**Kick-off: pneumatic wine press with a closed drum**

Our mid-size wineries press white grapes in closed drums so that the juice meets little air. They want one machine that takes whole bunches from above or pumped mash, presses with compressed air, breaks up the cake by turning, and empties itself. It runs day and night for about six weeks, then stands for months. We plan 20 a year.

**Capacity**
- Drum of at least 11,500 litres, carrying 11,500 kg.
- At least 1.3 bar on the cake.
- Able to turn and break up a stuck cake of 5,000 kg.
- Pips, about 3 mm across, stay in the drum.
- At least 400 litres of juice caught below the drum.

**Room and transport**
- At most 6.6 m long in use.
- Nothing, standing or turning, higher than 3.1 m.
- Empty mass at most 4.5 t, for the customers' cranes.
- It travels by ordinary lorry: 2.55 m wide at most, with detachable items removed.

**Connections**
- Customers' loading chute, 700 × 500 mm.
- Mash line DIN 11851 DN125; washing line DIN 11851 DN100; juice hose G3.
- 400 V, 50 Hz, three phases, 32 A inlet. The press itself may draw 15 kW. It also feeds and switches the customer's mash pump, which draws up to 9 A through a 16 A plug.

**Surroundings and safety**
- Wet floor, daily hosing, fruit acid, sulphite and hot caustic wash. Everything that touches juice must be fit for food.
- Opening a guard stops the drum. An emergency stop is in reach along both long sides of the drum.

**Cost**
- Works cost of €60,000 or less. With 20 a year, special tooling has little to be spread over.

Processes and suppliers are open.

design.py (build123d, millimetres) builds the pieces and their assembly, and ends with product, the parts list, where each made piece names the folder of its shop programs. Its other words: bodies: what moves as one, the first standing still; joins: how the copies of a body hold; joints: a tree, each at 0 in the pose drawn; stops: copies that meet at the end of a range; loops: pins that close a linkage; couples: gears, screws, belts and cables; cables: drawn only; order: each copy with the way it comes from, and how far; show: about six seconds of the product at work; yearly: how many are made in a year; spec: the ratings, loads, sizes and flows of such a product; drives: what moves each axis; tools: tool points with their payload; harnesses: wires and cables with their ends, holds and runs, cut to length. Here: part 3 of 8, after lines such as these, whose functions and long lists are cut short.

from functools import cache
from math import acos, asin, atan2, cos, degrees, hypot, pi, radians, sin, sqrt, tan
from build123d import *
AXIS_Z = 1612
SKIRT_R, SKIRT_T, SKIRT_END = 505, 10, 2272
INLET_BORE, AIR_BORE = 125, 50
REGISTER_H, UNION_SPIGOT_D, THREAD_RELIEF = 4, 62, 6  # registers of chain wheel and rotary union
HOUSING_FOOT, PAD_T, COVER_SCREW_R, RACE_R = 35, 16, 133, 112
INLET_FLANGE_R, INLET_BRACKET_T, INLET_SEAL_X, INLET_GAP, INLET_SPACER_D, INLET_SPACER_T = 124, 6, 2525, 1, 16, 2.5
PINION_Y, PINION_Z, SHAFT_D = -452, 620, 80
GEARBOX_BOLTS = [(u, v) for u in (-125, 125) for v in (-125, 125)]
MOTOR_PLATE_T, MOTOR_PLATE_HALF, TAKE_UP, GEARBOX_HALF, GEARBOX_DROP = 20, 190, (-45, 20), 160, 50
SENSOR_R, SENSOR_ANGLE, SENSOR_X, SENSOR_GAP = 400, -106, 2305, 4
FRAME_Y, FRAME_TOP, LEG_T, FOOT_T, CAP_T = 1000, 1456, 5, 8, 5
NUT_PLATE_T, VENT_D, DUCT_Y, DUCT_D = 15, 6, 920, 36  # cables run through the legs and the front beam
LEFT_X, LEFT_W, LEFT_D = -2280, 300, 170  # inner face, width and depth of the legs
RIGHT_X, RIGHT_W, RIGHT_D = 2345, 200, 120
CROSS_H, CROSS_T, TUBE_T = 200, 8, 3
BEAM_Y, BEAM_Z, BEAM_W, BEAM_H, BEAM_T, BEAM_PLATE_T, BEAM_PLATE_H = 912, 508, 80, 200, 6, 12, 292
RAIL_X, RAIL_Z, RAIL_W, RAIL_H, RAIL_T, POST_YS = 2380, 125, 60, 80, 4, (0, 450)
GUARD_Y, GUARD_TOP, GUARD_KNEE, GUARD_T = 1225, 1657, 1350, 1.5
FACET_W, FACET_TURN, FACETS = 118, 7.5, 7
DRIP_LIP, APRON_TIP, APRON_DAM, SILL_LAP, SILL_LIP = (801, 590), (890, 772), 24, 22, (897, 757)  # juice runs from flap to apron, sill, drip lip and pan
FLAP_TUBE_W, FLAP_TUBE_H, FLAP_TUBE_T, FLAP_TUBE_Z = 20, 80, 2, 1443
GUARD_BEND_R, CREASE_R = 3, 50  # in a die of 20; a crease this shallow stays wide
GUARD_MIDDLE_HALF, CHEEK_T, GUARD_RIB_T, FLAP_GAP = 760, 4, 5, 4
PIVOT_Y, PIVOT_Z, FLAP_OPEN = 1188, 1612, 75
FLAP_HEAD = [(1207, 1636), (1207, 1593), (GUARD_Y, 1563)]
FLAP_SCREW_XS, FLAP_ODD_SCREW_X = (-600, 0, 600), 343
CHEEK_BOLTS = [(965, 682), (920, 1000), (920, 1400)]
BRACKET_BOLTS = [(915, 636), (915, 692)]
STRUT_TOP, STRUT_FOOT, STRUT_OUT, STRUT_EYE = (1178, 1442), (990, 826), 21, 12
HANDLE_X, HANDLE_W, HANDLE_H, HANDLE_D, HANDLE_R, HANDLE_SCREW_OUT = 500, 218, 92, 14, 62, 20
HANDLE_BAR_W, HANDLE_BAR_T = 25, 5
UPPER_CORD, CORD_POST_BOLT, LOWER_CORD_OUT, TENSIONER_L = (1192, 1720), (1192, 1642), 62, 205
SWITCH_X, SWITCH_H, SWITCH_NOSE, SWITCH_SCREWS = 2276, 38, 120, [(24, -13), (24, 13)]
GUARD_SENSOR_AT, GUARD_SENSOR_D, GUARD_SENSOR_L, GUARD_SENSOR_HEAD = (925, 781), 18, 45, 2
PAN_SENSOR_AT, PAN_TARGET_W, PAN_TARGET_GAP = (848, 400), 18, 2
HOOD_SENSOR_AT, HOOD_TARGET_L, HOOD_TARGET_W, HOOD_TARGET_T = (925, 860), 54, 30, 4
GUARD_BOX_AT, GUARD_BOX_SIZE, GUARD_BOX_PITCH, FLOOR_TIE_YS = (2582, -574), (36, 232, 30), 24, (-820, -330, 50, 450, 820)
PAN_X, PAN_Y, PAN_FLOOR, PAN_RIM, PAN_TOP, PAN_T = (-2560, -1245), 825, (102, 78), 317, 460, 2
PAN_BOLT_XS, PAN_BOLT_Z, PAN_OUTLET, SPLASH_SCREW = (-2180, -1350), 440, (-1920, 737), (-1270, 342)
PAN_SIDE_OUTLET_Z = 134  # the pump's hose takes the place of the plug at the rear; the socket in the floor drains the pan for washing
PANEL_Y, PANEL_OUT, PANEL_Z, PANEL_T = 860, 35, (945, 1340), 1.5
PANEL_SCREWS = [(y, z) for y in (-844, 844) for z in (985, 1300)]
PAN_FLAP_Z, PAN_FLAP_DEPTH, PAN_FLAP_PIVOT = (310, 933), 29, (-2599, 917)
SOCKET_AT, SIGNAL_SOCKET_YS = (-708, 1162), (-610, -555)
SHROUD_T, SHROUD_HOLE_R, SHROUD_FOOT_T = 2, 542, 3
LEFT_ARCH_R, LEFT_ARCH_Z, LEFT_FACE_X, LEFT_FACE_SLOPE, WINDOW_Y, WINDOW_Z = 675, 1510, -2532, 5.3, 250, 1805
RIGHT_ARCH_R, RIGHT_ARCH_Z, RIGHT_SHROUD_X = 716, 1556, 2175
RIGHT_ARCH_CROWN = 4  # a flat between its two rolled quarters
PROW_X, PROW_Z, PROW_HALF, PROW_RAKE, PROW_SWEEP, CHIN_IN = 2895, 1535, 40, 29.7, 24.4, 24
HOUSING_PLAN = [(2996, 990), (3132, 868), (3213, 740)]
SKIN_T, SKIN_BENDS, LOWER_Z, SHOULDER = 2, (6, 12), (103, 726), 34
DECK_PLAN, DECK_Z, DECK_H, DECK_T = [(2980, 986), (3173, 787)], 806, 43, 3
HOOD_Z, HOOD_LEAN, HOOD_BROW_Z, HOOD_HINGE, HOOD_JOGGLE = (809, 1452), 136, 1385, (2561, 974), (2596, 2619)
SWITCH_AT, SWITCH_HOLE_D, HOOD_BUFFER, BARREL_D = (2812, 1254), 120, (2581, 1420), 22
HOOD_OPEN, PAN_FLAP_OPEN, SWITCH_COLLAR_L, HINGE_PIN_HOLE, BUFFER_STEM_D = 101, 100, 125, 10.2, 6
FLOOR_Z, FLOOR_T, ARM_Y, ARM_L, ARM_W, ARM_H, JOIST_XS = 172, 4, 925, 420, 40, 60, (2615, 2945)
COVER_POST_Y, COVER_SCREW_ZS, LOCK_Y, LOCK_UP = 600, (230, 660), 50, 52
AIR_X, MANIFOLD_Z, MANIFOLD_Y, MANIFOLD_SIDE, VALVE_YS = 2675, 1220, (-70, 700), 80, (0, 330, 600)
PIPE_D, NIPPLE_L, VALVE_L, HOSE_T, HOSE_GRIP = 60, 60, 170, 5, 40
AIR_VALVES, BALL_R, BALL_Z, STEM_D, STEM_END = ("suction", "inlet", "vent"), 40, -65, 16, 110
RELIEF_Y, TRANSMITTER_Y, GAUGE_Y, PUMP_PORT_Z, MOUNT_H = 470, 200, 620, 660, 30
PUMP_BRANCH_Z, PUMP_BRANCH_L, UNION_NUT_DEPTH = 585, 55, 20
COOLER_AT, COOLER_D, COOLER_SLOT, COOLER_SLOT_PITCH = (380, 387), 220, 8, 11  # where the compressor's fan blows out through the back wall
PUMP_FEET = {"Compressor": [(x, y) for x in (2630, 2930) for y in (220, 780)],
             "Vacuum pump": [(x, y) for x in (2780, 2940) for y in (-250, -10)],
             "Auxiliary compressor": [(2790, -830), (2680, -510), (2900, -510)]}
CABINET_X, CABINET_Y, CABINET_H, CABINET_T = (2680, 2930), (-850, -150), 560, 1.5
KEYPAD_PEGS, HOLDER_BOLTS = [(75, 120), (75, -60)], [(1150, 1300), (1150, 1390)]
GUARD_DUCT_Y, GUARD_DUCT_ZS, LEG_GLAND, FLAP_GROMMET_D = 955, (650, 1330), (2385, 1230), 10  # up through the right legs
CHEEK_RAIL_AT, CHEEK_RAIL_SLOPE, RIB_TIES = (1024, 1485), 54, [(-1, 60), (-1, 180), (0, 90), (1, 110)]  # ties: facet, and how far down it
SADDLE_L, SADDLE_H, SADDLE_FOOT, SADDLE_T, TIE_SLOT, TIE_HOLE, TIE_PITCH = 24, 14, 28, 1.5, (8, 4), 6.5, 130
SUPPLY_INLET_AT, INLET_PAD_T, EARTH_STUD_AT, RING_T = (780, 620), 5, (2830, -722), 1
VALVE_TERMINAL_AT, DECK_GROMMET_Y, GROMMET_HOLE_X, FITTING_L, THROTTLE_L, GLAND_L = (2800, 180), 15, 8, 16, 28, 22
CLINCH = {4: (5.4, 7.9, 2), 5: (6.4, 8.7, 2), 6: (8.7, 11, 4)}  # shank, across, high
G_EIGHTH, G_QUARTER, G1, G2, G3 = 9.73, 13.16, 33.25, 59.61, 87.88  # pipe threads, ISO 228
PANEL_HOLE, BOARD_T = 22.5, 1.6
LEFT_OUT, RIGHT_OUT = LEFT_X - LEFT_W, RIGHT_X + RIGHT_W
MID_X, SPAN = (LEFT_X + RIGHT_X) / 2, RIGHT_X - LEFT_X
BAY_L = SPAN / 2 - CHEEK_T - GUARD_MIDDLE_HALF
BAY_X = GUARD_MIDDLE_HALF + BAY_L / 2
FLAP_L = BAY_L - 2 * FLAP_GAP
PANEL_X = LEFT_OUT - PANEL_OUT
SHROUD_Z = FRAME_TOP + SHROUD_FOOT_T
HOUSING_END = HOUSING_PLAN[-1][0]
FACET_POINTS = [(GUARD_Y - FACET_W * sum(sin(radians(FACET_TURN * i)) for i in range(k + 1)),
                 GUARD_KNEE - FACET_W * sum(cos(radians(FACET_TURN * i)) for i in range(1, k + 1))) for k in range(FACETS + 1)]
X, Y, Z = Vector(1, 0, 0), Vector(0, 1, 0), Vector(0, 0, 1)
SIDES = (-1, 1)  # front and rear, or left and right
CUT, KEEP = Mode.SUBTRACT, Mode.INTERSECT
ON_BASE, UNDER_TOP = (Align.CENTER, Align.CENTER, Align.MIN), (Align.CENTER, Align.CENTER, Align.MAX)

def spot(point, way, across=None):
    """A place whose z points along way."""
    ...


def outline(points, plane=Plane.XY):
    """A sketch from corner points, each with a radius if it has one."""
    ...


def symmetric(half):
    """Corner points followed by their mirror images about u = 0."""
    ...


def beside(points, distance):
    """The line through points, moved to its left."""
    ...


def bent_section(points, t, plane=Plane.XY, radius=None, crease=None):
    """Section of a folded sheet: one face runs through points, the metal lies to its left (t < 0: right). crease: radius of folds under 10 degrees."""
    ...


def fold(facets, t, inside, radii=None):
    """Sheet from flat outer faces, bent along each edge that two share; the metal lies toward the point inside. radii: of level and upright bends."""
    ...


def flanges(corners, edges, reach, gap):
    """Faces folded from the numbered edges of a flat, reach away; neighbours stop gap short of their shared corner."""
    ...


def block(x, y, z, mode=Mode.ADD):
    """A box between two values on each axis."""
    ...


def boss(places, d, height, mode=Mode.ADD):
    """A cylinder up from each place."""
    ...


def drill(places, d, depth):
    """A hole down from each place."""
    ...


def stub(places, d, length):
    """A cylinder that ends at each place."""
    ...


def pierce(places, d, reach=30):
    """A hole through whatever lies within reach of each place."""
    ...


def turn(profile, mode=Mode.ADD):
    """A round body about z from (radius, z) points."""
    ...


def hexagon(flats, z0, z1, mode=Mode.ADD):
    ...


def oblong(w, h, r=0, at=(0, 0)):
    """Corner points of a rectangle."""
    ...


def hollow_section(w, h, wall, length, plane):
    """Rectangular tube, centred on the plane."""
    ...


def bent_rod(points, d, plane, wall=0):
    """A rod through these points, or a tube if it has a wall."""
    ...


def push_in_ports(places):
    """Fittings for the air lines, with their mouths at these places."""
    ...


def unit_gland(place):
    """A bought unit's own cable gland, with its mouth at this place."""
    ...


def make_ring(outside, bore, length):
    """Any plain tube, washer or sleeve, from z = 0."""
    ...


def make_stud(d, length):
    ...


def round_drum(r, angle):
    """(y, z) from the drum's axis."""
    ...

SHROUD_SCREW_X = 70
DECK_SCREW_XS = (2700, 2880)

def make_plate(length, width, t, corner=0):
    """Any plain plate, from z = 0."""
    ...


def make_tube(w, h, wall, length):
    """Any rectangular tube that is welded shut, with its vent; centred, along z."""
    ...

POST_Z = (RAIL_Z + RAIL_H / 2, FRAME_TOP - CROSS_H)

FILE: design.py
def make_motor_plate():
    with BuildPart() as part:
        block((0, MOTOR_PLATE_T), (RIGHT_D - FRAME_Y - PINION_Y, POST_YS[0] - RAIL_H / 2 - PINION_Y), (-MOTOR_PLATE_HALF, MOTOR_PLATE_HALF))
        with BuildSketch(Plane.YZ):
            with Locations((sum(TAKE_UP) / 2, 0)):
                SlotCenterToCenter(TAKE_UP[1] - TAKE_UP[0], SHAFT_D + 10)
                with Locations(*GEARBOX_BOLTS):
                    SlotCenterToCenter(TAKE_UP[1] - TAKE_UP[0], 22)
        extrude(amount=MOTOR_PLATE_T, mode=CUT)
    return part.part


def make_jack_block():
    with BuildPart() as part:
        Box(50, 50, 30, align=UNDER_TOP)
        pierce([(0, 0)], 16)  # M16
    return part.part


BACK_WALL_X, BACK_WALL_T, SUPPLY_INLET_D, SUPPLY_INLET_SCREWS = RIGHT_OUT - 6, 1.5, 56, oblong(70, 70)


def make_back_wall():
    half, edge, gap = FRAME_Y - RIGHT_D, PINION_Y + GEARBOX_HALF + 220, GEARBOX_HALF + 15
    with BuildPart() as part:
        extrude(outline([(-half, FLOOR_Z - ARM_H), (half, FLOOR_Z - ARM_H), (half, POST_Z[1]), (-half, POST_Z[1]), (-half, PINION_Z + gap),
                         (edge, PINION_Z + gap, 20), (edge, PINION_Z - gap - GEARBOX_DROP, 20), (-half, PINION_Z - gap - GEARBOX_DROP)], Plane.YZ), -BACK_WALL_T)
        pierce([spot((0, *SUPPLY_INLET_AT), X)], SUPPLY_INLET_D + 2)
        with BuildSketch(Plane.YZ):  # the compressor's cooling air
            for up in in_row(COOLER_D // COOLER_SLOT_PITCH, COOLER_SLOT_PITCH):
                with Locations((COOLER_AT[0], COOLER_AT[1] + up)):
                    SlotOverall(round(sqrt(COOLER_D ** 2 - 4 * up ** 2)), COOLER_SLOT)
        extrude(amount=-BACK_WALL_T, mode=CUT)
    return part.part


def make_supply_inlet_pad():
    with BuildPart() as part:
        extrude(outline(oblong(94, 94, 8)), INLET_PAD_T)
        pierce([(0, 0)], SUPPLY_INLET_D + 2)
        pierce(SUPPLY_INLET_SCREWS, 5)  # M5
    return part.part


def make_housing_arm():
    with BuildPart() as part:
        hollow_section(ARM_W, ARM_H, RAIL_T, ARM_L, Plane.YZ)
        pierce([(x - RIGHT_OUT - ARM_L / 2, 0, ARM_H / 2) for x in DECK_SCREW_XS], 8, 10)  # M8
    return part.part


def make_joist():
    return make_tube(ARM_W, ARM_H, TUBE_T, 2 * ARM_Y - ARM_W)


COVER_POST_X = HOUSING_END - SKIN_T - ARM_W / 2


def make_floor_plate():
    edge = beside([(RIGHT_OUT + 2, HOUSING_PLAN[0][1]), *HOUSING_PLAN, (HOUSING_END, 0)], -4)[:-1]
    with BuildPart() as part:
        extrude(outline(edge + [(x, -y) for x, y in edge[::-1]]), -FLOOR_T)
        pierce([foot for feet in PUMP_FEET.values() for foot in feet], 8)  # M8
        pierce([(x, side * ARM_Y) for x in DECK_SCREW_XS for side in SIDES], 9)
        pierce([Vector(GUARD_BOX_AT) + p for p in GUARD_BOX_SCREWS], 5)  # M5
        pierce([(GUARD_BOX_AT[0] + side * 8, y) for y in FLOOR_TIE_YS for side in SIDES], TIE_HOLE)
        with BuildSketch():  # cooling air
            with Locations((3090, 0)), GridLocations(0, 40, 1, 27):
                SlotOverall(100, 8)
        extrude(amount=-FLOOR_T, mode=CUT)
    return part.part


def make_cover_post():
    length = COVER_SCREW_ZS[1] + 30 - FLOOR_Z
    with BuildPart() as part:
        hollow_section(ARM_W, ARM_W, TUBE_T, length, Plane.XY.offset(length / 2))
        pierce([spot((ARM_W / 2, 0, z - FLOOR_Z), X) for z in COVER_SCREW_ZS], 6, 10)  # M6
    return part.part


def make_sensor_bracket():
    with BuildPart() as part:
        foot = FRAME_TOP - AXIS_Z - round_drum(SENSOR_R, SENSOR_ANGLE)[1]
        extrude(outline(symmetric([(20, foot), (20, 20, 12)]), Plane.YZ), 4)
        pierce([spot((0, 0, 0), X)], 18.5)
    return part.part


def make_sensor_target():
    return make_stud(30, SENSOR_X - SENSOR_GAP - SKIRT_END - REGISTER_H)


# ======================================================================== Side guards. Drawn for the rear side; the front ones are turned round.
def on_facet(k, down):
    """A place on a facet (-1: the upright one), so far below its upper fold, with z pointing out."""
    a, b = (Vector(0, *p) for p in (FLAP_HEAD[-1:] + FACET_POINTS)[k + 1:k + 3])
    way = (b - a).normalized()
    return spot(a + way * down, X.cross(way), X)


def facet_point(k, down, inward=0):
    return tuple((on_facet(k, down) * Pos(0, 0, -inward)).position)[1:]


FLAP_LINE = FLAP_HEAD + FACET_POINTS[:FACETS]
HANDLE_ROW = on_facet(5, 52)
HANDLE_SEATS = [HANDLE_ROW * Pos(side * HANDLE_X, 0, 0) for side in SIDES]
HANDLE_LINE = symmetric([(HANDLE_W / 2, 3), (HANDLE_W / 2, HANDLE_H, HANDLE_R)])
HANDLE_FEET = [seat * Rot(0, 0, a) * Pos(HANDLE_W / 2, 0, 0) for seat in HANDLE_SEATS for a in (0, 180)]
HANDLE_SCREWS = [foot * Pos(HANDLE_SCREW_OUT, 0, 0) for foot in HANDLE_FEET]
LOWER_CORD_SEAT, LOWER_SWITCH_X, FLAP_RIB_D = on_facet(2, 93), SWITCH_X - 6, 32
SWITCH_ENTRIES = {side: spot((0, side * 24, SWITCH_H / 2), Y * side, X) for side in SIDES}
GUARD_INNER_Y = GUARD_Y - 60
BEAM_TOP = BEAM_Z + BEAM_H / 2
STRUT_L = hypot(STRUT_TOP[0] - STRUT_FOOT[0], STRUT_TOP[1] - STRUT_FOOT[1])


def make_guard_cheek():
    inner, bottom = FACET_POINTS[-1]
    edge = facet_point(5, 22)
    with BuildPart() as part:
        extrude(outline([(inner, bottom - 3), (inner, FRAME_TOP), (890, 1600), (FRAME_Y, GUARD_TOP), (GUARD_Y, GUARD_TOP, 4), *FACET_POINTS[:6], edge, (edge[0], bottom - 3)],
                        Plane.YZ), CHEEK_T / 2, both=True)
        pierce([spot((0, *p), X) for p in CHEEK_BOLTS], 11)
        pierce([spot((0, PIVOT_Y, PIVOT_Z), X)], 10.2)
        pierce([spot((0, *p), X) for p in (CORD_POST_BOLT, *HOLDER_BOLTS)], 6)  # M6
        pierce([spot((0, GUARD_DUCT_Y, GUARD_DUCT_ZS[1]), X)], DUCT_D)
        pierce([spot((0, *GUARD_SENSOR_AT), X)], GUARD_SENSOR_D + 1)
    return part.part


def make_guard_rib():
    edge = facet_point(5, 90)
    with BuildPart() as part:
        extrude(outline([(GUARD_INNER_Y, GUARD_TOP), (GUARD_Y, GUARD_TOP, 4), *FACET_POINTS[:6], edge, (edge[0], BEAM_TOP + 6), (890, BEAM_TOP + 6), FACET_POINTS[-1],
                         *beside(FACET_POINTS, -50)[::-1]], Plane.YZ), GUARD_RIB_T / 2, both=True)
        pierce([spot((0, *p), X) for p in BRACKET_BOLTS], 11)
        pierce([spot((0, PIVOT_Y, PIVOT_Z), X)], 10.2)
    return part.part


def make_guard_bracket():
    with BuildPart() as part:
        extrude(outline([(888, BEAM_TOP), (944, BEAM_TOP), (944, 746, 4), (888, 698)], Plane.YZ), 4, both=True)
        pierce([spot((0, *p), X) for p in BRACKET_BOLTS], 10)  # M10
    return part.part


def make_bracket_gusset():
    with BuildPart() as part:
        extrude(outline([(0, 0), (54, 0), (35, 65, 6), (0, 65)], Plane.XZ), 5, both=True)
    return part.part


def make_middle_guard():
    with BuildPart() as part:
        line = [(GUARD_INNER_Y, GUARD_TOP), (GUARD_Y, GUARD_TOP), *FACET_POINTS, DRIP_LIP]
        extrude(bent_section(line, -GUARD_T, Plane.YZ, GUARD_BEND_R, CREASE_R), GUARD_MIDDLE_HALF - GUARD_RIB_T, both=True)
    return part.part


def make_guard_top_rail():
    y, z = FLAP_HEAD[0]
    with BuildPart() as part:
        extrude(bent_section([(GUARD_INNER_Y, GUARD_TOP), (y + 3, GUARD_TOP), (y + 3, z + 3)], -2, Plane.YZ), BAY_L / 2, both=True)
    return part.part


def make_guard_sill():
    """The lowest facet stands still; the flap shuts on its lap, whose stiffening lip lies under the apron."""
    line = [SILL_LIP, facet_point(5, FACET_W - SILL_LAP), *FACET_POINTS[-2:], DRIP_LIP]
    with BuildPart() as part:
        extrude(bent_section(beside(line, -GUARD_T), -GUARD_T, Plane.YZ), BAY_L / 2, both=True)
    return part.part


def flap_sheet(side, end):
    extrude(bent_section(FLAP_LINE, -GUARD_T, Plane.YZ, 2 * GUARD_BEND_R, CREASE_R), FLAP_L / 2, both=True)
    pierce([spot((x, FLAP_HEAD[0][0], PIVOT_Z), Y) for x in [*FLAP_SCREW_XS, *[FLAP_ODD_SCREW_X] * (side == end)]], 6.6, 5)
    pierce(HANDLE_SCREWS, 6.6, 5)
    if end > 0:
        pierce([LOWER_CORD_SEAT * Pos(side * (LOWER_SWITCH_X - MID_X - BAY_X), 0, 0)], FLAP_GROMMET_D, 5)  # behind the cord switch


def make_left_flap():
    with BuildPart() as part:
        flap_sheet(-1, -1)
    return part.part


def make_right_flap():
    with BuildPart() as part:
        flap_sheet(-1, 1)
    return part.part


def make_rear_left_flap():
    with BuildPart() as part:
        flap_sheet(1, -1)
    return part.part


def make_rear_right_flap():
    with BuildPart() as part:
        flap_sheet(1, 1)
    return part.part


def make_flap_rib():
    line = FLAP_LINE[:-1] + [facet_point(5, FACET_W - 28)]
    outer, back = beside(line, -GUARD_T), beside(line[2:], -FLAP_RIB_D)[1:-1]
    toe = [(APRON_TIP[0] - 2, APRON_TIP[1] + up, 3) for up in (-4, APRON_DAM)]  # the apron's side wall, and the target of the guard sensor
    with BuildPart() as part:
        extrude(outline([(outer[0][0], PIVOT_Z + 18), outer[1], (*outer[2], 2 * GUARD_BEND_R), *[(*p, CREASE_R) for p in outer[3:-1]], outer[-1], *toe, *back[::-1],
                         (back[0][0], 1520), (PIVOT_Y - 18, 1585), (PIVOT_Y - 18, PIVOT_Z + 18, 14)], Plane.YZ), GUARD_RIB_T / 2, both=True)
        pierce([spot((0, PIVOT_Y, PIVOT_Z), X)], 16)
        pierce([spot((0, *facet_point(*tie, FLAP_RIB_D - 10)), X) for tie in RIB_TIES], TIE_HOLE)  # for cable ties
    return part.part


def make_flap_stiffener():
    with BuildPart() as part:
        hollow_section(25, 25, TUBE_T, FLAP_L - 160, Plane.YZ.shift_origin((0, -12.5, 0)))
        pierce([spot((x, 0, 0), Y) for x in (*FLAP_SCREW_XS, FLAP_ODD_SCREW_X)], 6, 8)  # M6
    return part.part


def make_flap_tube():
    """Welded from rib to rib: it carries the strut's moment to the flap's far end."""
    return make_tube(FLAP_TUBE_W, FLAP_TUBE_H, FLAP_TUBE_T, FLAP_L - 2 * GUARD_RIB_T)


APRON_ROOT = facet_point(5, 5, GUARD_T)
APRON_FALL = Vector(0, *APRON_TIP) - Vector(0, *APRON_ROOT)


def make_flap_apron():
    """Seal-welded in the two flaps beside the collector; it leads the juice over the joint with the sill."""
    return make_plate(FLAP_L - 2 * GUARD_RIB_T, APRON_FALL.length, GUARD_T)


def make_pivot_bush():
    with BuildPart() as part:
        turn([(6.05, 0.1), (11, 0.1), (11, FLAP_GAP), (8.01, FLAP_GAP), (8.01, 9.8), (6.05, 9.8)])
    return part.part


@cache
def make_shoulder_screw(d, length, thread, reach):
    """z = 0 at the shoulder's end; the thread points down."""
    with BuildPart() as part:
        top = length + 0.7 * d
        turn([(0, -reach), (thread / 2, -reach), (thread / 2, 0), (d / 2, 0), (d / 2, length), (d / 2 + 3, length), (d / 2 + 3, top), (0, top)])
        hexagon(d / 2, top - 4, top, CUT)
    return part.part


@cache
def make_clinch_nut(d):
    shank, across, high = CLINCH[d]
    with BuildPart() as part:
        turn([(d / 2, -0.9), (shank / 2, -0.9), (shank / 2, 0), (across / 2, 0), (across / 2, high), (d / 2, high)])
    return part.part


def make_cheek_boss():
    return make_ring(20, 8, STRUT_OUT)  # M8


def make_flap_boss():
    return make_ring(20, 8, STRUT_OUT - FLAP_GAP - GUARD_RIB_T)  # M8


def make_gas_strut():
    with BuildPart() as part:
        turn([(0, 6), (4, 6), (4, 20), (11, 24), (11, 440), (5.05, 440), (5.05, 260), (0, 260)])
        Cylinder(9, STRUT_EYE - 0.3, rotation=(0, 90, 0))
        pierce([spot((0, 0, 0), X)], 10.1)
    return part.part


def make_gas_strut_rod():
    with BuildPart() as part:
        boss([(0, 0, 6)], 10, STRUT_L - 280)
        Cylinder(9, STRUT_EYE - 0.3, rotation=(0, 90, 0))
        pierce([spot((0, 0, 0), X)], 10.1)
    return part.part


def make_flap_handle():
    with BuildPart() as part:
        bent_rod(HANDLE_LINE, HANDLE_D, Plane.XZ)
    return part.part


def make_handle_foot():
    with BuildPart() as part:
        extrude(outline(oblong(HANDLE_SCREW_OUT + 20, 20, 10, (HANDLE_SCREW_OUT / 2, 0))), 3)
        pierce([(HANDLE_SCREW_OUT, 0)], 6.6)
    return part.part


def make_handle_bar():
    """Welded behind the flap; it spreads the pull of both handles over the sheet, and stiffens its lower edge."""
    xs = [screw.position.X for screw in HANDLE_SCREWS]
    with BuildPart() as part:
        extrude(outline(oblong(2 * max(xs) + HANDLE_BAR_W, HANDLE_BAR_W, 5)), HANDLE_BAR_T)
        pierce([(x, 0) for x in xs], 6)  # M6
    return part.part


def cord_post_holes():
    pierce([spot((0, PIVOT_Y, PIVOT_Z), X)], 10.5)
    pierce([spot((0, *CORD_POST_BOLT), X)], 6.6)


def make_cord_post():
    y, z = UPPER_CORD
    with BuildPart() as part:
        extrude(outline([(y - 20, PIVOT_Z - 20, 6), (y + 18, PIVOT_Z - 20, 6), (y + 14, z + 13, 10), (y - 14, z + 13, 10)], Plane.YZ), 2, both=True)
        cord_post_holes()
        pierce([spot((0, y, z), X)], 6.6)
    return part.part


def switch_post(way):
    """Upright on the cheek's outside, with a flange that reaches back over the guard."""
    y, z = UPPER_CORD
    back, x = y - SWITCH_H / 2 - 4, way * 4
    upright = [(x, u, v) for u, v in [(y + 18, PIVOT_Z - 20), (y + 18, z + 20), (back, z + 20), (back, z - 20), (back + 10, z - 20), (y - 20, GUARD_TOP), (y - 20, PIVOT_Z - 20)]]
    fold([upright, *flanges(upright, [2], X * (-way * 108), 0)], 4, (-way * 50, y, z))
    pierce([spot((way * (SWITCH_X + u - RIGHT_X), back, z + v), Y) for u, v in SWITCH_SCREWS], 5, 8)  # M5
    cord_post_holes()


def make_front_switch_post():
    with BuildPart() as part:
        switch_post(-1)
    return part.part


def make_rear_switch_post():
    with BuildPart() as part:
        switch_post(1)
    return part.part


def make_cord_lug():
    with BuildPart() as part:
        extrude(outline(symmetric([(21, 0), (12, LOWER_CORD_OUT + 12, 10)]), Plane.YZ), 2, both=True)
        pierce([spot((0, 0, LOWER_CORD_OUT), X)], 6.6)
    return part.part


def make_switch_shelf():
    with BuildPart() as part:
        extrude(outline([(-30, -LOWER_CORD_OUT), (60, -LOWER_CORD_OUT), (60, 21, 6), (-30, 21, 6)]), 2, both=True)
        pierce(SWITCH_SCREWS, 5)  # M5
    return part.part


def make_cord_switch():
    with BuildPart() as part:
        extrude(outline(oblong(72, 40, 4)), SWITCH_H)
        drill([(*p, SWITCH_H) for p in SWITCH_SCREWS], 5.3, SWITCH_H)
        drill([(*p, SWITCH_H) for p in SWITCH_SCREWS], 10, SWITCH_H - 30)
        drill([spot((-36, 0, SWITCH_H / 2), -X)], 16, 12)
        stub(SWITCH_ENTRIES.values(), 14, 4)  # sealed cable entries
    return part.part


def make_cord_switch_head():
    """Latching head with its reset button and the plunger's eye."""
    with BuildPart() as part:
        extrude(outline(oblong(36, 34, 6, (0, SWITCH_H / 2)), Plane.YZ.offset(-66)), 30)
        for x, d, length in ((-36, 16, 12), (-76, 22, 10), (-SWITCH_NOSE + 15, 6, 30)):
            boss([spot((x, 0, SWITCH_H / 2), X)], d, length)
        boss([(-50, 0, SWITCH_H - 3)], 16, 10)
        with Locations((-SWITCH_NOSE + 8, 0, SWITCH_H / 2)):
            Cylinder(10, 7)
            Cylinder(5, 7, mode=CUT)
    return part.part


def make_cord_tensioner():
    """Eye bolt M6, turnbuckle and thimble in line; z = 0 at the collar that bears on the post."""
    with BuildPart() as part:
        turn([(0, -14), (3, -14), (3, 0), (5.5, 0), (5.5, 5), (3, 5), (3, TENSIONER_L - 12), (0, TENSIONER_L - 12)])
        for z, length, width in ((58, 30, 18), (130, 76, 16), (TENSIONER_L - 12, 28, 16)):
            extrude(outline(oblong(width, length, width / 2 - 1, (0, z)), Plane.XZ), 3.5, both=True)
            extrude(outline(oblong(width - 9, length - 12, 3, (0, z)), Plane.XZ), 3.5, both=True, mode=CUT)
    return part.part


def make_guard_sensor():
    """Screwed into a leg; its flat head faces the shut flap, or the shut hood door's plate, across 2 mm. z = 0 under the head."""
    with BuildPart() as part:
        hexagon(24, 0, GUARD_SENSOR_HEAD)
        stub([(0, 0)], GUARD_SENSOR_D, GUARD_SENSOR_L)
    return part.part


GUARD_BOX = Pos(*GUARD_BOX_AT, FLOOR_Z)
GUARD_BOX_SCREWS, GUARD_BOX_GLAND = [(0, side * (GUARD_BOX_SIZE[1] / 2 - 8)) for side in SIDES], Pos(0, -GUARD_BOX_PITCH / 2, GUARD_BOX_SIZE[2] + GLAND_L)
GUARD_BOX_SOCKETS = [Pos(0, GUARD_BOX_PITCH * (k - 0.5), GUARD_BOX_SIZE[2] + 12) for k in (-3, -2, 1, 2, 3, -1, 4)]  # by sensor: those of the front side lie in front of the gland


def make_guard_box():
    """Links both channels of the seven guard sensors in series."""
    with BuildPart() as part:
        extrude(outline(oblong(*GUARD_BOX_SIZE[:2], 3)), GUARD_BOX_SIZE[2])
        stub(GUARD_BOX_SOCKETS, 12, 12)
        unit_gland(GUARD_BOX_GLAND)
        pierce(GUARD_BOX_SCREWS, 5.5)
    return part.part


# ======================================================================== Juice pan and the left end
PAN_LINE = [(-PAN_Y, PAN_TOP), (-PAN_Y, PAN_FLOOR[0]), (PAN_Y, PAN_FLOOR[1]), (PAN_Y, PAN_TOP)]
PAN_FALL = (PAN_FLOOR[0] - PAN_FLOOR[1]) / (2 * PAN_Y)
PAN_DRAIN = spot((*PAN_OUTLET, PAN_FLOOR[1] + (PAN_Y - PAN_OUTLET[1]) * PAN_FALL), (0, -PAN_FALL, -1))
PAN_SPACER_L = BEAM_Y - BEAM_W / 2 - PAN_Y
PAN_SOCKET_L, PAN_PLUG_L = 36, 14
PAN_OUTLETS = [spot((PAN_OUTLET[0], PAN_Y - PAN_T - PAN_SOCKET_L, PAN_SIDE_OUTLET_Z), Y), PAN_DRAIN]  # the first stands inside, so that the pan passes between the legs
SOCKET_SCREWS = [(u, v) for u in (-42, 42) for v in (-116, 116)]
PAN_HANDLE_LINE, PAN_HANDLE_D = symmetric([(60, 0), (60, 42, 16)]), 10


def make_pan_trough():
    with BuildPart() as part:
        extrude(bent_section(PAN_LINE, PAN_T, Plane.YZ.offset(PAN_X[0])), PAN_X[1] - PAN_X[0])
        pierce([spot((x, side * PAN_Y, PAN_BOLT_Z), Y) for x in PAN_BOLT_XS for side in SIDES], 13.5)
        pierce([spot((SPLASH_SCREW[0], side * PAN_Y, SPLASH_SCREW[1]), Y) for side in SIDES], 6.6)
        pierce([PAN_DRAIN], 84, 2 * PAN_T)
        pierce([PAN_OUTLETS[0] * Pos(0, 0, PAN_SOCKET_L)], 90, 2 * PAN_T)
    return part.part


def make_pan_end():
    _, front, rear, _ = beside(PAN_LINE, PAN_T)
    with BuildPart() as part:
        extrude(outline([(front[0], PAN_RIM), (*front, PAN_T), (*rear, PAN_T), (rear[0], PAN_RIM)], Plane.YZ), PAN_T)
    return part.part

def make_splash_plate():
    y, foot = PAN_Y - PAN_T, PAN_RIM + 3
    with BuildPart() as part:
        extrude(bent_section([(-50, -y), (0, -y), (0, y), (-50, y)], PAN_T, Plane.XY.offset(foot)), PAN_BOLT_Z - foot)
        pierce([spot((SPLASH_SCREW[0] - PAN_X[1], side * y, SPLASH_SCREW[1]), Y) for side in SIDES], CLINCH[6][0])
    return part.part


def make_pan_outlet():
    return make_ring(100, G3, PAN_SOCKET_L)


def make_pan_plug():
    """Low enough to come out above the floor."""
    with BuildPart() as part:
        turn([(0, -PAN_PLUG_L), (G3 / 2, -PAN_PLUG_L), (G3 / 2, 0), (50, 0), (50, 4), (0, 4)])
        hexagon(36, 4, 16)
    return part.part


def make_pan_spacer():
    return make_ring(40, 12, PAN_SPACER_L)  # M12


def make_end_panel():
    face = [(0, y, z) for y, z in oblong(2 * PANEL_Y, PANEL_Z[1] - PANEL_Z[0], at=(0, sum(PANEL_Z) / 2))]
    y, z = SOCKET_AT
    with BuildPart() as part:
        fold([face, *flanges(face, range(4), X * PANEL_OUT, 2)], PANEL_T, (PANEL_OUT, 0, z))
        pierce([spot((0, *p), X) for p in PANEL_SCREWS], 6.6, 5)
        pierce([spot((0, y + u, z + v), X) for u, v in SOCKET_SCREWS], CLINCH[5][0], 5)
        pierce([spot((0, u, z), X) for u in (y, *SIGNAL_SOCKET_YS)], PANEL_HOLE, 5)
    return part.part


def make_panel_spacer():
    return make_ring(14, 8, PANEL_OUT - PANEL_T)


def make_pump_socket():
    """Switched wall socket for the feed pump; z out of the panel, y up."""
    with BuildPart() as part:
        extrude(outline([(-128, 0), (128, 0), (128, 98, 5), (-10, 98, 3), (-10, 80), (-128, 80, 5)], Plane.YZ), 54, both=True)
        drill([(0, 62, 98)], 62, 10)
        block((-6, 6), (36, 88), (88, 98))  # switch handle
        extrude(outline(oblong(72, 80, 24, (0, -68)), Plane.XY.offset(80)), 4)  # flap over the contacts
        boss(SOCKET_SCREWS, 5.5, 100, CUT)
        boss([(*p, 10) for p in SOCKET_SCREWS], 11, 100, CUT)
    return part.part


@cache
def make_panel_device(head_d, head_h, depth):
    """A round device for a hole of 22.5, held by a ring nut; z = 0 on the panel."""
    with BuildPart() as part:
        turn([(0, -depth), (11, -depth), (11, 0), (14.5, 0), (14.5, 0.4 * head_h), (head_d / 2, 0.5 * head_h), (head_d / 2, head_h, 0.3 * head_h), (0, head_h)])
    return part.part


def make_pan_flap():
    (z0, z1), y = PAN_FLAP_Z, PANEL_Y
    face = [(0, -y, z1), (0, -y, z0), (0, y, z0), (0, y, z1)]
    sides = [[(0, s * y, z0), (0, s * y, z1), (PAN_FLAP_DEPTH - 8, s * y, z1), (PAN_FLAP_DEPTH, s * y, z1 - 8), (PAN_FLAP_DEPTH, s * y, z0 + 2), (6, s * y, z0 + 2)] for s in SIDES]
    with BuildPart() as part:
        fold([face, *sides, flanges(face, range(3), X * PAN_FLAP_DEPTH, 2)[1]], PANEL_T, (PANEL_OUT, 0, z0 + 100))
        pierce([spot((PAN_FLAP_PIVOT[0] - PANEL_X, side * y, PAN_FLAP_PIVOT[1]), Y) for side in SIDES], CLINCH[6][0], 5)
    return part.part


def make_pan_flap_lug():
    with BuildPart() as part:
        reach = LEFT_OUT - PAN_FLAP_PIVOT[0]
        extrude(outline([(reach, -18), (reach, 18), (-13, 14, 11), (-13, -14, 11)], Plane.XZ), 5, both=True)
        pierce([spot((0, 0, 0), Y)], 8.2)
    return part.part


def make_pan_flap_target():
    return make_stud(PAN_TARGET_W, PANEL_OUT - PANEL_T - GUARD_SENSOR_HEAD - PAN_TARGET_GAP)


def make_pan_flap_handle():
    with BuildPart() as part:
        bent_rod(PAN_HANDLE_LINE, PAN_HANDLE_D, Plane.XZ)
    return part.part


def make_rubber_buffer():
    with BuildPart() as part:
        turn([(0, 0), (8, 0), (6.7, -6), (0, -6)])
    return part.part


# ======================================================================== Shrouds
def arch(r, z, x, foot=SHROUD_Z):
    """Sketch of a half circle on two upright sides."""
    with BuildSketch(Plane.YZ.offset(x)) as sketch:
        with BuildLine():
            ThreePointArc((r, z), (0, z + r), (-r, z))
            Polyline((-r, z), (-r, foot), (r, foot), (r, z))
        make_face()
    return sketch.sketch


def right_arch(x):
    """Sketch of the right shroud's inside."""
    r = RIGHT_ARCH_R - SHROUD_T
    return outline(symmetric([(r, SHROUD_Z), (r, RIGHT_ARCH_Z + r, r - RIGHT_ARCH_CROWN / 2)]), Plane.YZ.offset(x))


def left_facets():
    """Top and side faces of the left shroud's front, running on past the arch."""
    reach = 450
    x = LEFT_FACE_X + reach * tan(radians(LEFT_FACE_SLOPE))
    creases = [[(LEFT_FACE_X, s * WINDOW_Y, WINDOW_Z), (x, s * (WINDOW_Y + reach), WINDOW_Z + reach)] for s in SIDES]
    return [creases[0] + creases[1][::-1]] + [crease + [(*p[:2], SHROUD_Z) for p in crease[::-1]] for crease in creases]


def make_left_shroud_front():
    with BuildPart() as part:
        fold(left_facets(), SHROUD_T, (0, 0, AXIS_Z))
        extrude(arch(LEFT_ARCH_R, LEFT_ARCH_Z, LEFT_OUT, FRAME_TOP), LEFT_W, dir=X, mode=KEEP)
    return part.part


def make_shroud_window():
    """Shuts the front's window behind the inlet bracket, so that no hand reaches the turning disc; its slot passes over the inlet."""
    slot = symmetric([(COVER_SCREW_R + INLET_SPACER_D, SHROUD_Z), (COVER_SCREW_R + INLET_SPACER_D, AXIS_Z + 105, 80)])
    with BuildPart() as part:
        extrude(outline(symmetric([(-WINDOW_Y, SHROUD_Z), (-WINDOW_Y, WINDOW_Z)]) + slot, Plane.YZ), SHROUD_T)
    return part.part


def make_left_shroud_arch():
    with BuildPart() as part:
        extrude(arch(LEFT_ARCH_R, LEFT_ARCH_Z, LEFT_OUT), LEFT_W, dir=X)
        extrude(arch(LEFT_ARCH_R - SHROUD_T, LEFT_ARCH_Z, LEFT_OUT), LEFT_W, dir=X, mode=CUT)
        for facet in left_facets():
            normal = Face(Wire.make_polygon(facet)).normal_at()
            split(bisect_by=Plane(facet[0], z_dir=normal * normal.X).offset(SHROUD_T))
    return part.part


def shroud_back(inside):
    extrude(inside, SHROUD_T, dir=X)
    extrude(arch(SHROUD_HOLE_R, AXIS_Z, 0), SHROUD_T, dir=X, mode=CUT)


def make_left_shroud_back():
    with BuildPart() as part:
        shroud_back(arch(LEFT_ARCH_R - SHROUD_T, LEFT_ARCH_Z, 0))
    return part.part


def make_right_shroud_back():
    with BuildPart() as part:
        shroud_back(right_arch(0))
    return part.part


PROW_LEAN, CHIN_LEAN = tan(radians(PROW_RAKE)), -CHIN_IN / (PROW_Z - SHROUD_Z)


def prow_plane(lean, side=1):
    """Inside face of a wing or chin plate of the right shroud; the plates meet corner to corner for welding."""
    sweep_back = tan(radians(PROW_SWEEP))
    return Plane((PROW_X, side * PROW_HALF, PROW_Z), (-sweep_back, side, 0), (1, side * sweep_back, lean))


@cache
def right_shroud_room():
    with BuildPart() as room:
        extrude(right_arch(RIGHT_SHROUD_X), 800, dir=X)
        for lean in (PROW_LEAN, CHIN_LEAN):
            for plane in (prow_plane(lean, -1), prow_plane(lean), Plane((PROW_X, 0, PROW_Z), z_dir=(1, 0, lean))):
                split(bisect_by=plane, keep=Keep.BOTTOM)
    return room.part


def make_right_shroud_arch():
    with BuildPart() as part:
        for face in right_shroud_room().faces():
            if abs(face.normal_at().X) < 0.01 and face.normal_at().Z > -0.5:
                thicken(face, SHROUD_T)
    return part.part


def prow_plate(lean):
    plane = prow_plane(lean)
    extrude(plane.to_local_coords(right_shroud_room().faces().filter_by(plane)[0]), SHROUD_T / 2, both=True)


def make_prow_wing():
    with BuildPart() as part:
        prow_plate(PROW_LEAN)
    return part.part


def make_chin_plate():
    with BuildPart() as part:
        prow_plate(CHIN_LEAN)
    return part.part


def make_prow_ridge():
    rise = RIGHT_ARCH_Z + sqrt((RIGHT_ARCH_R - SHROUD_T) ** 2 - PROW_HALF ** 2) - PROW_Z
    with BuildPart() as part:
        extrude(bent_section([(-CHIN_IN, SHROUD_Z - PROW_Z), (0, 0), (-rise * PROW_LEAN, rise)], -SHROUD_T, Plane.XZ), PROW_HALF, both=True)
    return part.part


def make_shroud_foot():
    with BuildPart() as part:
        extrude(outline(oblong(190, 40, 5, (0, -7))), SHROUD_FOOT_T)
        pierce([(side * SHROUD_SCREW_X, 0) for side in SIDES], 6.6)
    return part.part


# ======================================================================== Machinery housing
HOUSING_MIDDLE = (RIGHT_OUT + 100, 0, DECK_Z - 300)
HOOD_SLOPE = HOOD_LEAN / (HOOD_Z[1] - HOOD_Z[0])
HOOD_END = spot((HOUSING_END, 0, HOOD_Z[0]), (1, 0, HOOD_SLOPE), Y)  # foot of the doors' end wall: x across, y up the wall
STAND_SCREWS = [(AIR_X + u, y + side * 28) for side, y in zip(SIDES, MANIFOLD_Y) for u in (-24, 24)]
CABINET_MIDDLE = (sum(CABINET_X) / 2, sum(CABINET_Y) / 2)
CABINET_BOLTS = [(CABINET_MIDDLE[0] + u, CABINET_MIDDLE[1] + v) for u in (-20, 90) for v in (-310, 310)]
ENTRY_X = CABINET_X[0] + 42.5  # under the terminals
CABLE_WAY = (36, 530, 8, (ENTRY_X, CABINET_MIDDLE[1] - 5))


def round_housing(half):
    """The plan from the rear leg round to the front one."""
    rear = [(RIGHT_OUT + 2, half[0][1]), *half]
    return rear + [(x, -y) for x, y in rear[::-1]]


def make_lower_cover():
    plan, (z0, z1) = round_housing(HOUSING_PLAN), LOWER_Z
    rim, facets = [Vector(*p, z1 + SHOULDER) for p in beside(plan, -SHOULDER)], []
    for a, b, c, d in zip(plan, plan[1:], rim, rim[1:]):
        gap = (d - c).normalized() * 0.6
        root = [Vector(*p, z1) * 0.9 + top * 0.1 for p, top in ((a, c), (b, d))]
        facets += [[(*a, z0), (*b, z0), (*b, z1), (*a, z1)], [(*a, z1), (*b, z1), root[1] - 2 * gap, d - gap, c + gap, root[0] + 2 * gap]]
    with BuildPart() as part:
        fold(facets, SKIN_T, HOUSING_MIDDLE, SKIN_BENDS)
        pierce([spot((HOUSING_END, side * COVER_POST_Y, z), X) for side in SIDES for z in COVER_SCREW_ZS], 7)
        with BuildSketch(Plane.YZ.offset(HOUSING_END)):  # cooling air
            with Locations((0, 500)), GridLocations(240, 30, 4, 10):
                SlotOverall(200, 6)
        extrude(amount=-SKIN_T, mode=CUT)
    return part.part


def make_deck():
    top = [(*p, 0) for p in round_housing(DECK_PLAN)]
    with BuildPart() as part:
        fold([top, *flanges(top, range(5), -Z * DECK_H, 2)], DECK_T, (AIR_X, 0, -DECK_H))
        pierce([(x, side * ARM_Y) for x in DECK_SCREW_XS for side in SIDES], 9)
        pierce([(HOOD_HINGE[0], side * HOOD_HINGE[1]) for side in SIDES], HINGE_PIN_HOLE)
        pierce([(AIR_X, y) for y in VALVE_YS], PIPE_D + 2 * HOSE_T + 8)
        pierce(STAND_SCREWS + CABINET_BOLTS + [Vector(VALVE_TERMINAL_AT) + p for p in VALVE_TERMINAL_BOLTS], 6)  # M6
        pierce([EARTH_STUD_AT], 6)
        pierce([(VALVE_TERMINAL_AT[0], DECK_GROMMET_Y)], DUCT_D)
        extrude(outline(oblong(*CABLE_WAY)), -DECK_T, mode=CUT)
    return part.part


def hood_corner(k, z, side, y=None):
    """A point on one of the door's leaning folds."""
    x, across = HOUSING_PLAN[k]
    return x - (z - HOOD_Z[0]) * HOOD_SLOPE, side * (y or across), z


def hood_wall(side):
    z0, z1 = HOOD_Z
    upright = [(HOOD_HINGE[0] + BARREL_D / 2, HOOD_HINGE[1] + 1), (HOOD_JOGGLE[0], HOOD_HINGE[1] + 1), (HOOD_JOGGLE[1], HOUSING_PLAN[0][1])]
    folds = [[(x, side * y, z0), (x, side * y, z1)] for x, y in upright]
    folds += [[hood_corner(k, z0, side, y), hood_corner(k, top, side, y)] for k, top, y in ((0, z1, 0), (1, z1, 0), (2, HOOD_BROW_Z, 0), (2, HOOD_BROW_Z, 1.5))]
    fold([a + b[::-1] for a, b in zip(folds, folds[1:])], SKIN_T, (AIR_X, 0, z0), SKIN_BENDS)
    pierce([HOOD_END * Pos(side * LOCK_Y, LOCK_UP, 0)], PANEL_HOLE)
    pierce([spot((HOOD_BUFFER[0], side * HOOD_HINGE[1], HOOD_BUFFER[1]), Y)], BUFFER_STEM_D, 5)


def make_front_hood_wall():
    with BuildPart() as part:
        hood_wall(-1)
        pierce([spot((SWITCH_AT[0], -HOUSING_PLAN[0][1], SWITCH_AT[1]), Y)], SWITCH_HOLE_D)
    return part.part


def make_hood_buffer():
    """Its ribbed stem is pushed through the door's wall."""
    stem = BUFFER_STEM_D / 2 + 0.02
    with BuildPart() as part:
        turn([(0, 6), (stem - 0.6, 6), (stem, 4), (stem, 0), (8, 0), (6.7, -12), (0, -12)])
    return part.part


def make_switch_collar():
    return make_ring(SWITCH_HOLE_D + 2 * SKIN_T, SWITCH_HOLE_D, SWITCH_COLLAR_L)


def make_rear_hood_wall():
    with BuildPart() as part:
        hood_wall(1)
    return part.part


def hood_top(side):
    z, x = HOOD_Z[1], HOOD_JOGGLE[0] + 5
    crease = [hood_corner(1, z, side), hood_corner(1, z, side, 1.5)]
    notch = [(AIR_X + 60, side * 1.5, z), (AIR_X + 60, side * 60, z), (x, side * 60, z)]  # round the air hose
    flat = [(x, side * (HOOD_HINGE[1] + 4), z), (HOOD_JOGGLE[1], side * HOUSING_PLAN[0][1], z), hood_corner(0, z, side), *crease, *notch]
    brow = [*crease, hood_corner(2, HOOD_BROW_Z, side, 1.5), hood_corner(2, HOOD_BROW_Z, side)]
    fold([[Vector(p) + Vector(0.7, 0, SKIN_T) for p in facet] for facet in (flat, brow)], SKIN_T, HOUSING_MIDDLE)


def make_front_hood_top():
    with BuildPart() as part:
        hood_top(-1)
    return part.part


def make_rear_hood_top():
    with BuildPart() as part:
        hood_top(1)
    return part.part


ROOF_STRIP_Z, ROOF_STRIP_T = HOOD_Z[1] + 1, 5


def make_hinge_barrel():
    return make_ring(BARREL_D, BARREL_D - 6, HOOD_Z[1] - 1 - DECK_Z - 1.5)


HOOD_TARGET_X = RIGHT_OUT + GUARD_SENSOR_HEAD + PAN_TARGET_GAP
HOOD_TARGET_END = HOOD_HINGE[1] - sqrt((BARREL_D / 2) ** 2 - (HOOD_HINGE[0] - HOOD_TARGET_X - HOOD_TARGET_T) ** 2) + 0.02  # on the barrel


def make_hood_target():
    """Welded on the hinge barrel; the guard sensor in the leg faces it while the door is shut."""
    return make_plate(HOOD_TARGET_L, HOOD_TARGET_W, HOOD_TARGET_T)


def make_hinge_bush():
    with BuildPart() as part:
        turn([(5.05, -1.5), (BARREL_D / 2 - 1, -1.5), (BARREL_D / 2 - 1, 0), (BARREL_D / 2 - 2.99, 0), (BARREL_D / 2 - 2.99, 15), (5.05, 15)])
    return part.part


def make_hinge_pin():
    return make_stud(10, ROOF_STRIP_Z - DECK_Z + 14)


HINGE_CAP_D, HINGE_CAP_H, HINGE_THREAD, HINGE_SLOT = 18, 3, (14, 1), (3, 1.5)


def make_hinge_cap():
    """Welded on the pin's end, and screwed into the roof strip."""
    r, head = HINGE_THREAD[0] / 2, HINGE_CAP_D / 2
    with BuildPart() as part:
        turn([(0, -ROOF_STRIP_T), (r - 0.6, -ROOF_STRIP_T), (r, 0.6 - ROOF_STRIP_T), (r, 0), (head, 0), (head, HINGE_CAP_H), (0, HINGE_CAP_H)])
        block((-head, head), (-HINGE_SLOT[0] / 2, HINGE_SLOT[0] / 2), (HINGE_CAP_H - HINGE_SLOT[1], HINGE_CAP_H), CUT)
    return part.part


def make_roof_strip():
    x, y = HOOD_HINGE
    with BuildPart() as part:
        block((RIGHT_OUT - x, HOOD_JOGGLE[0] + 1 - x), (40 - y, 13), (-ROOF_STRIP_T / 2, ROOF_STRIP_T / 2))
        pierce([(0, 0)], HINGE_THREAD[0])  # M14 x 1
    return part.part


def make_door_keeper():
    lip = [(HOOD_END * Pos(0, up, -SKIN_T - 0.05)).position for up in (0, 26)]
    with BuildPart() as part:
        corner = lip[0].X + (lip[0].Z - DECK_Z) * HOOD_SLOPE
        extrude(bent_section([(corner - 100, DECK_Z), (corner, DECK_Z), (lip[1].X, lip[1].Z)], 3, Plane.XZ), LOCK_Y + 30, both=True)
    return part.part


def make_cam_lock():
    with BuildPart() as part:
        turn([(5.05, -18), (11, -18), (11, 0), (14, 0), (13, 5), (8, 5), (8, -6), (5.05, -6)])
    return part.part


def make_lock_tongue():
    with BuildPart() as part:
        extrude(bent_section([(10, -18.1), (-17, -18.1), (-24, -SKIN_T - 3.15), (-40, -SKIN_T - 3.15)], 3, Plane.YZ, 1), 9, both=True)
        boss([(0, 0, -19)], 10, 13)
        block((-3.5, 3.5), (-3.5, 3.5), (-6, 4))  # square for the key
    return part.part


# ======================================================================== Air plant
MANIFOLD_TOP, MANIFOLD_BOTTOM = MANIFOLD_Z + MANIFOLD_SIDE / 2, MANIFOLD_Z - MANIFOLD_SIDE / 2
VALVE_Z, PUMP_Z = MANIFOLD_BOTTOM - NIPPLE_L + UNION_NUT_DEPTH, FLOOR_Z + MOUNT_H


def make_manifold():
    with BuildPart() as part:
        hollow_section(MANIFOLD_SIDE, MANIFOLD_SIDE, TUBE_T, MANIFOLD_Y[1] - MANIFOLD_Y[0], Plane.XZ.offset(-sum(MANIFOLD_Y) / 2))
        pierce([(0, y, -MANIFOLD_SIDE / 2) for y in VALVE_YS] + [(0, 0, MANIFOLD_SIDE / 2)], AIR_BORE, 10)
        pierce([(0, RELIEF_Y, MANIFOLD_SIDE / 2)], 24, 10)
        pierce([(0, y, MANIFOLD_SIDE / 2) for y in (TRANSMITTER_Y, GAUGE_Y)], 10, 10)
    return part.part


def make_manifold_stand():
    with BuildPart() as part:
        extrude(bent_section([(0, MANIFOLD_TOP - DECK_Z), (0, 0), (45, 0)], 4, Plane.YZ), MANIFOLD_SIDE / 2, both=True)
        pierce([(x - AIR_X, y - MANIFOLD_Y[1]) for x, y in STAND_SCREWS[2:]], 6.6)
    return part.part


def make_valve_nipple():
    return make_ring(G2, AIR_BORE, NIPPLE_L)


def make_hose_tail():
    return make_ring(PIPE_D, AIR_BORE + 4, NIPPLE_L)


def make_relief_socket():
    return make_ring(42, G1, 24)


def make_transmitter_socket():
    return make_ring(22, G_QUARTER, 24)


ACTUATOR_PORT, BALL = spot((125, 50, BALL_Z - 36 - FITTING_L), -Z), spot((0, 0, BALL_Z), X, Z)


def make_air_valve():
    """Air-driven ball valve DN50: hose tail below, actuator toward +x. A captive union nut G2 draws it up, so that its body needn't turn."""
    with BuildPart() as part:
        turn([(0, 0), (32, 0), (32, -32), (48, -40), (48, -95), (37, -105), (37, -120), (PIPE_D / 2, -120), (PIPE_D / 2, -VALVE_L), (0, -VALVE_L)])
        hexagon(70, -28, 0)
        boss([BALL], 44, 75)
        extrude(outline(oblong(150, 72, 10, (0, BALL_Z)), Plane.YZ.offset(75)), 88)
        push_in_ports([ACTUATOR_PORT])
        drill([(0, 0)], AIR_BORE, VALVE_L)
        drill([(0, 0)], G2, UNION_NUT_DEPTH)
        with Locations((0, 0, BALL_Z)):
            Sphere(BALL_R + 0.03, rotation=(0, 0, 180), mode=CUT)
        boss([BALL], STEM_D + 0.06, STEM_END + 0.1, CUT)
    return part.part


def make_valve_ball():
    """z along its stem, x through its bore."""
    with BuildPart() as part:
        Sphere(BALL_R, rotation=(0, 0, 90))
        boss([(0, 0)], STEM_D, STEM_END)
        pierce([spot((0, 0, 0), X)], AIR_BORE, BALL_R)
    return part.part


def make_vent_silencer():
    """Hose tail and slotted can, open at the top; z = 0 on its shoulder."""
    with BuildPart() as part:
        turn([(0, -50), (38, -50, 6), (38, 0), (PIPE_D / 2, 0), (PIPE_D / 2, HOSE_GRIP), (AIR_BORE / 2, HOSE_GRIP), (AIR_BORE / 2, -4), (35, -4), (35, -46), (0, -46)])
        with Locations((0, 0, -25)), PolarLocations(36, 16):
            Box(10, 4, 32, mode=CUT)
    return part.part


def make_pressure_gauge():
    dial = spot((-14, 0, 52), X)
    with BuildPart() as part:
        stub([(0, 0)], G_QUARTER, 12)
        hexagon(14, 0, 24)
        boss([dial], 63, 30)
        drill([dial * Pos(0, 0, 30)], 57, 2)
    return part.part


def make_relief_valve():
    with BuildPart() as part:
        turn([(12, 0), (12, -16), (G1 / 2, -16), (G1 / 2, 0), (19, 0), (19, 90), (10, 100), (10, 118), (0, 118), (0, 0)])
        hexagon(41, 0, 14)
        pierce([spot((0, 0, 30), X)], 20)  # blow-off windows above the seat
    return part.part


def make_pressure_transmitter():
    with BuildPart() as part:
        turn([(0, -12), (G_QUARTER / 2, -12), (G_QUARTER / 2, 0), (11, 0), (11, 52), (6, 54), (6, 66), (0, 66)])
        hexagon(27, 0, 10)
    return part.part


def make_rubber_mount():
    with BuildPart() as part:
        turn([(0, -12), (4, -12), (4, 0), (20, 0), (20, MOUNT_H), (4, MOUNT_H), (4, MOUNT_H - 12), (0, MOUNT_H - 12)])
    return part.part


def pump_origin(name):
    return Vector(*((min(v) + max(v)) / 2 for v in zip(*PUMP_FEET[name])), PUMP_Z)


def pump_base(name):
    feet = [Vector(*foot, PUMP_Z) - pump_origin(name) for foot in PUMP_FEET[name]]
    extrude(outline(oblong(2 * feet[-1].X + 40, 2 * feet[-1].Y + 40, 12)), 8)
    pierce(feet, 9)


PUMP_PORT_YS = {"Compressor": VALVE_YS[1], "Vacuum pump": VALVE_YS[0]}
PUMP_BRANCHES = {name: spot(Vector(AIR_X, y + PUMP_BRANCH_L, PUMP_BRANCH_Z) - pump_origin(name), Y, Z) for name, y in PUMP_PORT_YS.items()}


def pump_port(name, start):
    """Hose tail, with a branch G1 for the valve that guards the pump while its ball valve is shut."""
    port = Vector(AIR_X, PUMP_PORT_YS[name], PUMP_PORT_Z) - pump_origin(name)
    boss([(port.X, port.Y, start)], PIPE_D, port.Z - start)
    stub([PUMP_BRANCHES[name]], 44, PUMP_BRANCH_L)
    drill([port], AIR_BORE, 90)
    drill([PUMP_BRANCHES[name]], 24, PUMP_BRANCH_L)
    drill([PUMP_BRANCHES[name]], G1, 20)


# Place (z along the motor, x up), diameter and length
PUMP_MOTORS = {"Compressor": (spot((0, 10, 185), Y, Z), 250, 370), "Vacuum pump": (spot((-105, 0, 190), X, Z), 180, 270),
               "Auxiliary compressor": (spot((-75, -70, 95), Y, Z), 140, 200)}
PUMP_GLANDS = {name: at * spot((d / 2 + 22, d / 4 + GLAND_L, 0.35 * length), Y, Z) for name, (at, d, length) in PUMP_MOTORS.items()}
REGULATOR_PORT = spot((85, 25 + FITTING_L, 235), Y)
